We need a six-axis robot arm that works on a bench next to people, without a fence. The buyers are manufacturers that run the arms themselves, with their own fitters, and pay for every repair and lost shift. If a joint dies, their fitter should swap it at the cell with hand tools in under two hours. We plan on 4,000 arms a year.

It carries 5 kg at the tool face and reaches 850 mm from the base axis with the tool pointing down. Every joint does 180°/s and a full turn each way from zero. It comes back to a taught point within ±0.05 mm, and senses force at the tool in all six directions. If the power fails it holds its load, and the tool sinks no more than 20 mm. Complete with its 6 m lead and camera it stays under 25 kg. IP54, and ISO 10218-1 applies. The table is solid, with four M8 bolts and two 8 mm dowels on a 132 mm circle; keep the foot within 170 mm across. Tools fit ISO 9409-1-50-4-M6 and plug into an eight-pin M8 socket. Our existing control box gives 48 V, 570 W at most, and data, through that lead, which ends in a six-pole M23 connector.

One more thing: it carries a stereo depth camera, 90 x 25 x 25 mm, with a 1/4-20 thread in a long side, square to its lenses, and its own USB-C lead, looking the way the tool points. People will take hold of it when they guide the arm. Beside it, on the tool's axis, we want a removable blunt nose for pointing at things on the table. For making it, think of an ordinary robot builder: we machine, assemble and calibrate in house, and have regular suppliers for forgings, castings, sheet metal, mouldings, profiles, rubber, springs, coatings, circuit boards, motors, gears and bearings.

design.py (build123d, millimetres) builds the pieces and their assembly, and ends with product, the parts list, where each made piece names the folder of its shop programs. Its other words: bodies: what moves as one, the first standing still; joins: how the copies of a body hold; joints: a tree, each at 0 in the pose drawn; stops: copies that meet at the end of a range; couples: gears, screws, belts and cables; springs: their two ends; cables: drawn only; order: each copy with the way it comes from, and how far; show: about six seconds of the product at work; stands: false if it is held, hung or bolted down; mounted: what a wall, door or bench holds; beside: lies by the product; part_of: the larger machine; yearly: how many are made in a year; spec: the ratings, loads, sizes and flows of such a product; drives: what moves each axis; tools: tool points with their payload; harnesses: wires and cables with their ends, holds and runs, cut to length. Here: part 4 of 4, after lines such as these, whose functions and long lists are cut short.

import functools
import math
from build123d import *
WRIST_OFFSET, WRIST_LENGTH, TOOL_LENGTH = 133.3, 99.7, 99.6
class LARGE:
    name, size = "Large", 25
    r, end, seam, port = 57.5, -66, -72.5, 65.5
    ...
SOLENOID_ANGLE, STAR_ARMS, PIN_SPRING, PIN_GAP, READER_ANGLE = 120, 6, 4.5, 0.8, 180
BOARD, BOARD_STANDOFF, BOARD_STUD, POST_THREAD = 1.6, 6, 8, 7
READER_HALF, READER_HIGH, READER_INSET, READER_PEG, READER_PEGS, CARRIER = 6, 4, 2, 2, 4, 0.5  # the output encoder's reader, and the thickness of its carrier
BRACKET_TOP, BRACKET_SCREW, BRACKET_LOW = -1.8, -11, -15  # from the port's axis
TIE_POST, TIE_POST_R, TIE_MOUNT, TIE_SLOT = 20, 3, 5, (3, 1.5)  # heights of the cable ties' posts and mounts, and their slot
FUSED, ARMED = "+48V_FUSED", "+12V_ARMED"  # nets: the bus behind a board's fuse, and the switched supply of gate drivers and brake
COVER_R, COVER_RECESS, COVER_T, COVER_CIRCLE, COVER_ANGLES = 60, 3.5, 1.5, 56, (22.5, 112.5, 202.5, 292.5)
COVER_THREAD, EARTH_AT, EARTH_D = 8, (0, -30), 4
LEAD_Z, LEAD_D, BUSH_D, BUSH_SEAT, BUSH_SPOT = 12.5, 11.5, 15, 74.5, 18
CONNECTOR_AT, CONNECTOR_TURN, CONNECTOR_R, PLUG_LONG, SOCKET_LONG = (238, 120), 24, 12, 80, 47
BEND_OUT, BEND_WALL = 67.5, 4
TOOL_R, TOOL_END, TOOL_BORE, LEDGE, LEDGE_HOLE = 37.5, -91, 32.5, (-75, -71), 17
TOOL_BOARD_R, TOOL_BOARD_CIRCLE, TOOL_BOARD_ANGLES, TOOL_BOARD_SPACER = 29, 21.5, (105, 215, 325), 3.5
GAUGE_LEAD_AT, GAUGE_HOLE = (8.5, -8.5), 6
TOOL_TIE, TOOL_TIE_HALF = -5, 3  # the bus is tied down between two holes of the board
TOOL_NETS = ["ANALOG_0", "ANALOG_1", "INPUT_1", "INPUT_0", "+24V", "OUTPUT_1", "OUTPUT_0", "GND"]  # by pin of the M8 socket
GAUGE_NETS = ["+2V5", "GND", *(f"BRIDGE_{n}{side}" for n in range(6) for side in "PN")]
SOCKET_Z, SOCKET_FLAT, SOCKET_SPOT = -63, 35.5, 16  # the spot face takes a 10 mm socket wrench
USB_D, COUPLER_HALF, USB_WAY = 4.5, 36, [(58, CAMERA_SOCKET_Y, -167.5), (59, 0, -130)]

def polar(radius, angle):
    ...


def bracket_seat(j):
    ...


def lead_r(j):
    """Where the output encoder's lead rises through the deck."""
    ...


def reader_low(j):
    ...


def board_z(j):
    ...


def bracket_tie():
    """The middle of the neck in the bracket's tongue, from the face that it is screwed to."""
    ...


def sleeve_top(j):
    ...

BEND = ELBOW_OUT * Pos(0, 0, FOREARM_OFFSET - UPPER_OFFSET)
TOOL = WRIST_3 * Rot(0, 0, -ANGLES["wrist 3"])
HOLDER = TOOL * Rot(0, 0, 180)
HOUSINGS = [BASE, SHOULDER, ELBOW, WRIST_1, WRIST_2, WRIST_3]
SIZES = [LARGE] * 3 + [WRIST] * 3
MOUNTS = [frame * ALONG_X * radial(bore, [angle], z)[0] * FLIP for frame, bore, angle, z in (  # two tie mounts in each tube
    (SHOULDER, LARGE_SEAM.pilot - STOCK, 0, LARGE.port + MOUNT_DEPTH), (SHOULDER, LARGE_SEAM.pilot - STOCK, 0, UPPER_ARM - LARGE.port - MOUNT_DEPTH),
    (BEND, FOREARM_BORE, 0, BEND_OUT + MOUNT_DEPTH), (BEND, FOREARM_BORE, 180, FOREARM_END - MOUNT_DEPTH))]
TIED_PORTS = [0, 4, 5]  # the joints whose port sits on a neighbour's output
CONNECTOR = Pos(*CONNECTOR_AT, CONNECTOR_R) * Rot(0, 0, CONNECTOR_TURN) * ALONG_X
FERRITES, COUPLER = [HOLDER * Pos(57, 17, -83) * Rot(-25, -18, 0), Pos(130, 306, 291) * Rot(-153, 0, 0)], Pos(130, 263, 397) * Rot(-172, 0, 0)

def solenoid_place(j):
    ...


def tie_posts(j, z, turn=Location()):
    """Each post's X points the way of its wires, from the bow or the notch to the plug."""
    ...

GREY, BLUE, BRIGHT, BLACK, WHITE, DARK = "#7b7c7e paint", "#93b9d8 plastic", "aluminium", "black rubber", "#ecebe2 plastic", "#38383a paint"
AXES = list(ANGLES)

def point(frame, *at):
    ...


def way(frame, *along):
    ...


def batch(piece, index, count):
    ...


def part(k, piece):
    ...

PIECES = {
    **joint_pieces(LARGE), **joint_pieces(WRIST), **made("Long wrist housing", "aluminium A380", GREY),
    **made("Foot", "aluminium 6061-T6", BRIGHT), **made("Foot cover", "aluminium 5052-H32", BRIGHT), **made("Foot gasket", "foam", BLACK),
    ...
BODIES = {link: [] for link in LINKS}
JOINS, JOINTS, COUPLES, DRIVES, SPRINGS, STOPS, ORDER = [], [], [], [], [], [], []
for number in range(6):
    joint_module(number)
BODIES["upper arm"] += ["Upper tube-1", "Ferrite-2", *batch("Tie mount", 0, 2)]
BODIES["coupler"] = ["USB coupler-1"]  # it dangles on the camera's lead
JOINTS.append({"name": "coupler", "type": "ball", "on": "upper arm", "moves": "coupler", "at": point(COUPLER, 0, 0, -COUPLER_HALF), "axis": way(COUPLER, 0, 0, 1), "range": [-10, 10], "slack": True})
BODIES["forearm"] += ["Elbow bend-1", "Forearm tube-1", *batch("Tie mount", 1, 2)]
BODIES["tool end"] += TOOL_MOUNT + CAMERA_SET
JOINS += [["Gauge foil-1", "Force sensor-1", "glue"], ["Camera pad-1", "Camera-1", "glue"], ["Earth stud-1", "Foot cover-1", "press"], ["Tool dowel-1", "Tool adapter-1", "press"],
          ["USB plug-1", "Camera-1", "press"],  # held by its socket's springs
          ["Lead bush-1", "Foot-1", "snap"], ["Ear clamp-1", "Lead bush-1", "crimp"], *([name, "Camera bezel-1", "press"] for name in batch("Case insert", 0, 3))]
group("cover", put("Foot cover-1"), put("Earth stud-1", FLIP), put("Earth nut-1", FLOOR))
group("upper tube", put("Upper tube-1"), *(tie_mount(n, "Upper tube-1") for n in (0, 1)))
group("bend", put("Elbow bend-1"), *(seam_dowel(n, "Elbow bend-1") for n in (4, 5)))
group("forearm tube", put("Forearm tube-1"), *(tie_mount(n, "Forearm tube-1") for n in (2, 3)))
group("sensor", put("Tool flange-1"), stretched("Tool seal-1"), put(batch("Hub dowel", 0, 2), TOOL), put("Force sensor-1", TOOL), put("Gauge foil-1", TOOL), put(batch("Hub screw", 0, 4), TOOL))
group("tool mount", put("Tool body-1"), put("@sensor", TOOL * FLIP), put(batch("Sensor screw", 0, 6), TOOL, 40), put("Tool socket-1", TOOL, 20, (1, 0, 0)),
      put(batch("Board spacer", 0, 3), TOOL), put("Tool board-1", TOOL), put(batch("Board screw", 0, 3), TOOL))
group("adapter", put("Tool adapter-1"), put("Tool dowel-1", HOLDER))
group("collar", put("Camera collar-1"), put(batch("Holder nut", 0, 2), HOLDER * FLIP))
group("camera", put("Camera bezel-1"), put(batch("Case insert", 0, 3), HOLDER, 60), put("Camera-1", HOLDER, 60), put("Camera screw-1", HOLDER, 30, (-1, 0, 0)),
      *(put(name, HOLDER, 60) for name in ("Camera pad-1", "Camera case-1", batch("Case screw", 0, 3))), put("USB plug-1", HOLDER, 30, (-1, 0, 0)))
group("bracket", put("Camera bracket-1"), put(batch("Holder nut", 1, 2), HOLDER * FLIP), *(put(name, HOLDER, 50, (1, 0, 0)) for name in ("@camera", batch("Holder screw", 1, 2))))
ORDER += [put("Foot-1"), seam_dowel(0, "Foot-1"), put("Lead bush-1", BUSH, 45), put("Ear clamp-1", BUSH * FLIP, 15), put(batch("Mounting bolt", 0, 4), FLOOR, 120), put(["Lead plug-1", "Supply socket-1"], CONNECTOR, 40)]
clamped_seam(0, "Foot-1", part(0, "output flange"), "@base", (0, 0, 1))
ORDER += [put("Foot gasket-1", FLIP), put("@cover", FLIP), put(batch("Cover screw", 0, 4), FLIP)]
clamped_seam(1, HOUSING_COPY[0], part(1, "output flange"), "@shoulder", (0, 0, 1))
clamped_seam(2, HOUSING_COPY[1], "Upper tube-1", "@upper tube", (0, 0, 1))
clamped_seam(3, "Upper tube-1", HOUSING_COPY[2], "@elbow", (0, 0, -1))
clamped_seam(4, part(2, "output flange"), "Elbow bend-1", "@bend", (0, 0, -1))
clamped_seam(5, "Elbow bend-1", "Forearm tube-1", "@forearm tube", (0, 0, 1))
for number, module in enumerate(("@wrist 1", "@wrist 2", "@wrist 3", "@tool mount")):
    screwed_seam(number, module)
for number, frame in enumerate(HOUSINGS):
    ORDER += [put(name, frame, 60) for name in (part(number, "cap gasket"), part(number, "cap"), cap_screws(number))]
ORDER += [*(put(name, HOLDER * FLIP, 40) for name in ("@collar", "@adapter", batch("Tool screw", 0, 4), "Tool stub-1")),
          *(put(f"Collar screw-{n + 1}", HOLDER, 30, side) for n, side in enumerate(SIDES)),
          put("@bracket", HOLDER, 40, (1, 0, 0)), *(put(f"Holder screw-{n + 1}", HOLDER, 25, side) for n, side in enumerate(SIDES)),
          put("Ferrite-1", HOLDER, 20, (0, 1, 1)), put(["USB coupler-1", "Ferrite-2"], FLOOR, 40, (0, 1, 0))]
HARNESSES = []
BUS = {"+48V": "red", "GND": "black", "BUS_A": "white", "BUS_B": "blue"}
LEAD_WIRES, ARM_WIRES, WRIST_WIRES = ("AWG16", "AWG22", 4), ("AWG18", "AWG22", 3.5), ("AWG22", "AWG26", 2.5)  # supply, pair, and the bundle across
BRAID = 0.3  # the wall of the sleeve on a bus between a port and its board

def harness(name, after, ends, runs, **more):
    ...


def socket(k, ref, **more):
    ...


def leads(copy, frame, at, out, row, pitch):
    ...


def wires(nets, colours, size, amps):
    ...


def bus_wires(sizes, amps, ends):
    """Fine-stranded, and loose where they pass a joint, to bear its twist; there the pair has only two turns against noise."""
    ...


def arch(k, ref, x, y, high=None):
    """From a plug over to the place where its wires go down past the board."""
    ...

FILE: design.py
def post_tie(k, ref, sizes):
    """It takes the pull and the twist of a bus off the crimps of its plug."""
    j, n = SIZES[k], list(SIZES[k].ties).index(ref)
    place = HOUSINGS[k] * tie_posts(j, board_z(j) + BOARD)[n]
    return {"tie": batch("Tie post", k, 2)[n], "at": point(place, 0, 0, TIE_POST + sizes[2] / 2), "along": way(place, 1, 0, 0)}


def tube_tie(n):
    return {"tie": f"Tie mount-{n + 1}", "at": point(MOUNTS[n], 0, 0, TIE_MOUNT + ARM_WIRES[2] / 2), "along": way(MOUNTS[n], 1, 0, 0)}


def port_tie(k, sizes):
    """It ends the twisting length, so that the wires lie still in the window and the notches behind it."""
    at = bracket_seat(SIZES[k]) + bracket_tie(), 0, BRACKET_TOP + sizes[2] / 2 + BRAID
    return {"tie": f"Tie bracket-{TIED_PORTS.index(k) + 1}", "at": point(HOUSINGS[k], *at), "along": way(HOUSINGS[k], 1, 0, 0)}


def down_shaft(k):
    j = SIZES[k]
    return [point(HOUSINGS[k], *at) for at in (*j.loop, *((0, 0, z) for z in (sleeve_top(j) + 6, 0, j.seam)))]


def out_of_port(k):
    j = SIZES[k]
    x, y = j.lanes
    return [point(HOUSINGS[k], *at) for at in ((x, y, board_z(j) + 12), (x, y, j.plate_z), (x + 3, y - 1, 5), (j.r + 4, 0, 0))]


def joint_wiring(k):
    j, top, name, after = SIZES[k], HOUSINGS[k], AXES[k].capitalize(), f"@{AXES[k]} board"
    (x, y), z, (size, amps, pitch) = j.lanes, j.stack[1] + j.overhang - j.lead_down, j.motor_wires
    winding = leads(part(k, "windings"), top, (math.sqrt((j.stator_r - 2) ** 2 - y ** 2), -y, z), (1, 0, 0), (0, 1, 0), pitch)
    harness(f"{name} motor", after, {"a": socket(k, "J3"), "b": winding}, [{"via": ["a", j.free["motor"], *arch(k, "J3", x, -y), point(top, x, -y, j.plate_z), point(top, x, -y, z), "b"], "dressed": True}],
            wires=wires("UVW", ("yellow", "green", "blue"), size, amps))
    coil = leads(part(k, "solenoid"), top * solenoid_place(j), (0, 0, j.coil_high), (0, 0, 1), (0, 1, 0), 1.5)
    harness(f"{name} brake", after, {"a": socket(k, "J4"), "b": coil}, [["a", j.free["brake"], arch(k, "J4", *polar(j.pin_at, SOLENOID_ANGLE), 8)[0], "b"]],
            wires=wires((ARMED, "BRAKE"), ("red", "blue"), "AWG26", 0.13))
    reader = leads(part(k, "output encoder reader"), top, (j.gear_r - READER_INSET, 0, reader_low(j) + 1.5), (1, 0, 0), (0, 1, 0), 0.7)
    route = [*arch(k, "J5", j.gear_circle - 1, 0, 7), *(point(top, r, 0, level) for r, level in ((j.gear_circle - 1, 0), (lead_r(j), j.deck), (j.gear_r + 1, j.brim), (j.gear_r + 1, j.gear_low)))]
    harness(f"{name} encoder", part(k, "stator"), {"a": socket(k, "J5", after=after), "b": {**reader, "after": f"@{AXES[k]} reader"}}, [{"via": ["a", j.free["encoder"], *route, "b"], "cover": "bonded"}],
            wires=wires(("+3V3", "GND", "SSI_CLOCK", "SSI_DATA"), ("red", "black", "yellow", "white"), "AWG30", 0.06))


def bus_end(k, ref, end, sizes, **more):
    """A bus at a drive board: its plugs, its tie, and the runs between them."""
    j, tie = SIZES[k], f"{end} tie"
    refs = {end: ref, **({f"{end} pair": j.pairs[ref]} if j.pairs else {})}
    keyed = {"keyed": "tied to its post, it reaches its own socket only"} if j is LARGE else {}
    hold = {**post_tie(k, ref, sizes), **({"after": more["after"]} if "after" in more else {})}
    return {name: socket(k, plug, **more, **keyed) for name, plug in refs.items()}, {tie: hold}, [[name, j.free[plug], tie] for name, plug in refs.items()]


def braided(*via):
    return {"via": list(via), "cover": "braid"}


def laid_up(*via):
    return {"via": list(via), "cover": "twisted"}


def bus(name, after, a, b, holds, runs, sizes, amps):
    ends = a[0] | b[0]
    harness(f"Bus {name}", after, ends, [*runs, *a[2], *b[2]], holds=a[1] | holds | b[1], wires=bus_wires(sizes, amps, ends))


def bus_between(name, after, first, second, free, sizes, amps):
    """From the shaft socket of one joint, through that joint, to the port socket of its neighbour.
    It is tied in the open port, and threaded through the shaft as the two joints come together."""
    runs = [["a tie", free, *down_shaft(first), "port tie"], braided("port tie", SIZES[second].free["port"], *out_of_port(second)[1::-1], "b tie")]
    bus(name, f"@{AXES[second]} board", bus_end(first, "J1", "a", sizes, after=after), bus_end(second, "J2", "b", sizes), {"port tie": port_tie(second, sizes)}, runs, sizes, amps)


for number in range(6):
    joint_wiring(number)
LEAD_CORES = [[net, str(pin), str(pin), f"{colour} {LEAD_WIRES[pin in (3, 4)]}", 5 if pin < 3 else 0.05] for pin, (net, colour) in enumerate({**BUS, "PE": "green-yellow"}.items(), 1)]
LEAD_CORES.append(["SCREEN", "6", "6", f"grey {LEAD_WIRES[1]}", 0.05])  # the screen's drain wire
LEAD = {"kind": "3x1.3+2x0.34 screened robot cable", "d": LEAD_D, "from": "plug", "to": "a", "cores": LEAD_CORES}
BASE_PLUGS, BASE_TIE, BASE_TAILS = bus_end(0, "J1", "b", LEAD_WIRES, fitted_in_place=True)
LEAD_ENDS = {"plug": {"on": "Supply socket-1", "drawn": "Lead plug-1", "by": "M23 6", "at": point(CONNECTOR, 0, 0, 0), "out": way(CONNECTOR, 0, 0, -1)},
             "a": {"by": "strip", "at": [32, 0, LEAD_Z], "along": [-1, 0, 0]}, **BASE_PLUGS,
             "earth": {"on": "Earth stud-1", "by": "ring M4", "at": [*EARTH_AT, COVER_RECESS], "out": [0, 1, 0], "row": [0, 0, 1]}}
harness("Base lead", "@base", LEAD_ENDS,
        [["plug", 225, [208, 106, 11], [167, 77, 10], [129, 43, 10], [97, 12, 11], "bush", 32.5, "a"],
         {**braided("a", 41, [10, 0, 14], "rise"), "dressed": True}, ["b tie", 227, *down_shaft(0), "rise"], *BASE_TAILS, ["a", 60, [8, 6, 14], "earth"]],
        holds={"bush": {"by": "Lead bush-1", "at": [BUSH_SEAT - 10, 0, LEAD_Z], "along": [-1, 0, 0]}, "rise": {"at": [0, 0, 26], "along": [0, 0, 1]}, **BASE_TIE}, cables=[LEAD],
        wires=[*bus_wires(LEAD_WIRES, 5, LEAD_ENDS), ["PE", "a.5", "earth.1", f"{LEAD_WIRES[0]} flex PTFE green-yellow"], ["SCREEN>PE", "a.6", "earth.1", f"{LEAD_WIRES[1]} flex PTFE grey"]])
# Only the start of the 6 m cable to the control box is drawn
harness("Supply cable", "Supply socket-1", {
    "plug": {"on": "Lead plug-1", "drawn": "Supply socket-1", "by": "M23 6", "at": point(CONNECTOR, 0, 0, PLUG_LONG + SOCKET_LONG), "out": way(CONNECTOR, 0, 0, 1)},
    "a": {"by": "open", "at": point(CONNECTOR, 0, 0, PLUG_LONG + SOCKET_LONG + 60), "out": way(CONNECTOR, 0, 0, -1)}}, [["plug", 60, "a"]], cables=[LEAD])
bus_between("base to shoulder", "@shoulder", 1, 0, 186, ARM_WIRES, 4)
bus("upper arm", "Tie mount-2", bus_end(1, "J2", "a", ARM_WIRES, after="@upper tube"), bus_end(2, "J2", "b", ARM_WIRES, after="@elbow"), {"low tie": tube_tie(0), "high tie": tube_tie(1)},
    [laid_up("a tie", 150, *out_of_port(1), "low tie", 175, "high tie", 150, *out_of_port(2)[::-1], "b tie")], ARM_WIRES, 3)
bus("forearm", "Tie mount-4", bus_end(2, "J1", "a", ARM_WIRES, after="@forearm tube"), bus_end(3, "J2", "b", ARM_WIRES, after="@wrist 1", amps=8.5), {"low tie": tube_tie(2), "high tie": tube_tie(3)},
    [["a tie", 350, *down_shaft(2), point(BEND, 18, 0, 16), point(BEND, BEND_OUT, 0, 0), "low tie"], laid_up("low tie", 170, "high tie", 140, *out_of_port(3)[::-1], "b tie")], ARM_WIRES, 2.5)
bus_between("wrist 1 to 2", "@wrist 2", 3, 4, 172, WRIST_WIRES, 2)
bus_between("wrist 2 to 3", "@wrist 3", 4, 5, 147, WRIST_WIRES, 1.5)
TOOL_BUS_TIE = {"tie": "Tool board-1", "at": point(TOOL, TOOL_TIE, 0, LEDGE[1] + TOOL_BOARD_SPACER + BOARD + WRIST_WIRES[2]), "along": way(TOOL, 1, 0, 0), "after": "Tool board-1"}
bus("tool", "@tool mount", bus_end(5, "J1", "a", WRIST_WIRES), ({"b": {"board": "Tool board-1", "ref": "J1", "after": "Tool board-1"}}, {"b tie": TOOL_BUS_TIE}, [["b", 7, "b tie"]]), {},
    [["a tie", 165, *down_shaft(5), point(TOOL, 5, 0, -59), "b tie"]], WRIST_WIRES, 0.4)
harness("Gauges", "Tool board-1", {"a": {"board": "Tool board-1", "ref": "J2", "fitted_in_place": True}, "b": leads("Gauge foil-1", TOOL, (*GAUGE_LEAD_AT, LEDGE[0] + 0.3), (0, 0, 1), (1, 1, 0), 0.4)},
        [["a", 26, point(TOOL, *GAUGE_LEAD_AT, -65), "b"]], wires=wires(GAUGE_NETS, ("red", "black", *["green", "white"] * 6), "AWG32", 0.02))
harness("Tool socket", "Tool board-1", {"a": {"board": "Tool board-1", "ref": "J3", "fitted_in_place": True}, "b": leads("Tool socket-1", TOOL, (SOCKET_FLAT - 4, 0, SOCKET_Z), (-1, 0, 0), (0, 1, 0), 0.7)},
        [["a", 28, point(TOOL, 21, 8, SOCKET_Z), "b"]], wires=wires(TOOL_NETS, ("white", "brown", "green", "yellow", "grey", "pink", "blue", "red"), "AWG28", 0.6))

# The camera's own USB lead is no part of the arm's wiring: nothing fastens it, and it lies loose over the elbow.
CAMERA_LEAD = [("tool end", point(HOLDER, *at)) for at in USB_WAY] + [("tool end", point(FERRITES[0], 0, 0, z)) for z in (-14, 14)] + [
    ("wrist 2 link", (185, -245, 425)), ("forearm", (150, -67, 485)), ("upper arm", (102, 85, 545)), ("upper arm", (112, 188, 604)), ("upper arm", (119, 233, 587)), ("upper arm", (125, 252, 548))]
CAMERA_LEAD += [("coupler", point(COUPLER, 0, 0, z)) for z in (-50, -COUPLER_HALF)]
EXTENSION = [("coupler", point(COUPLER, 0, 0, z)) for z in (COUPLER_HALF, 50)] + [("upper arm", point(FERRITES[1], 0, 0, z)) for z in (-14, 14)]
EXTENSION += [("foot", (128, 450, 140)), ("foot", (110, 594, USB_D / 2))]


def tangent(before, at, after):
    before, at, after = Vector(before), Vector(at), Vector(after)
    return [round(v, 3) for v in ((at - before) * (after - at).length ** 2 + (after - at) * (at - before).length ** 2 + after - before).normalized()]


CABLES = [{"d": USB_D, "finish": BLACK, "through": [[body, list(at), tangent(before, at, after)] for (_, before), (body, at), (_, after)
                                                    in zip(lead[:1] + lead, lead, lead[1:] + lead[-1:])]} for lead in (CAMERA_LEAD, EXTENSION)]

product = {
    "name": "Six-axis collaborative robot arm, 5 kg, with wrist camera",
    "yearly": 4000,
    "pieces": PIECES, "bodies": BODIES, "joins": JOINS, "joints": JOINTS, "couples": COUPLES, "drives": DRIVES, "springs": SPRINGS, "stops": STOPS,
    "harnesses": HARNESSES, "cables": CABLES, "order": ORDER,
    "tools": [{"on": "Tool flange-1", "at": point(TOOL, 0, 0, -TOOL_LENGTH), "payload_kg": 5}],
    "stands": False, "mounted": ["Foot-1"], "part_of": "robot work station, whose table takes the four mounting bolts",
    "beside": ["Lead plug-1", "Supply socket-1"],  # the in-line connector lies on the table, at the end of the base lead
    "show": [{"move": {"base": -40, "shoulder": 30, "elbow": -25, "wrist 1": 10, "wrist 2": 25, "wrist 3": -50}, "seconds": 1.5},
             {"move": {"base": 35, "shoulder": 25, "elbow": -25, "wrist 1": 15, "wrist 2": -30, "wrist 3": 50}, "seconds": 2.5},
             {"move": {"base": 0, "shoulder": 45, "elbow": -10, "wrist 1": -33.5, "wrist 2": 1, "wrist 3": 0}, "seconds": 1.5},
             {"move": {axis: 0 for axis in AXES}, "seconds": 1.2},
             {"move": {f"{axis} brake pin": j.stroke for axis, j in zip(AXES, SIZES)}, "seconds": 0.3}],
    "spec": {"grams": 21200,  # 20.6 kg with the 6 m cable, and an estimated 0.6 kg of holder, camera and stub
             "volts": 48, "watts": 570, "ip": 54, "mates": [["Tool flange-1", "PCD 50"], ["Foot-1", "PCD 132"]]},
}
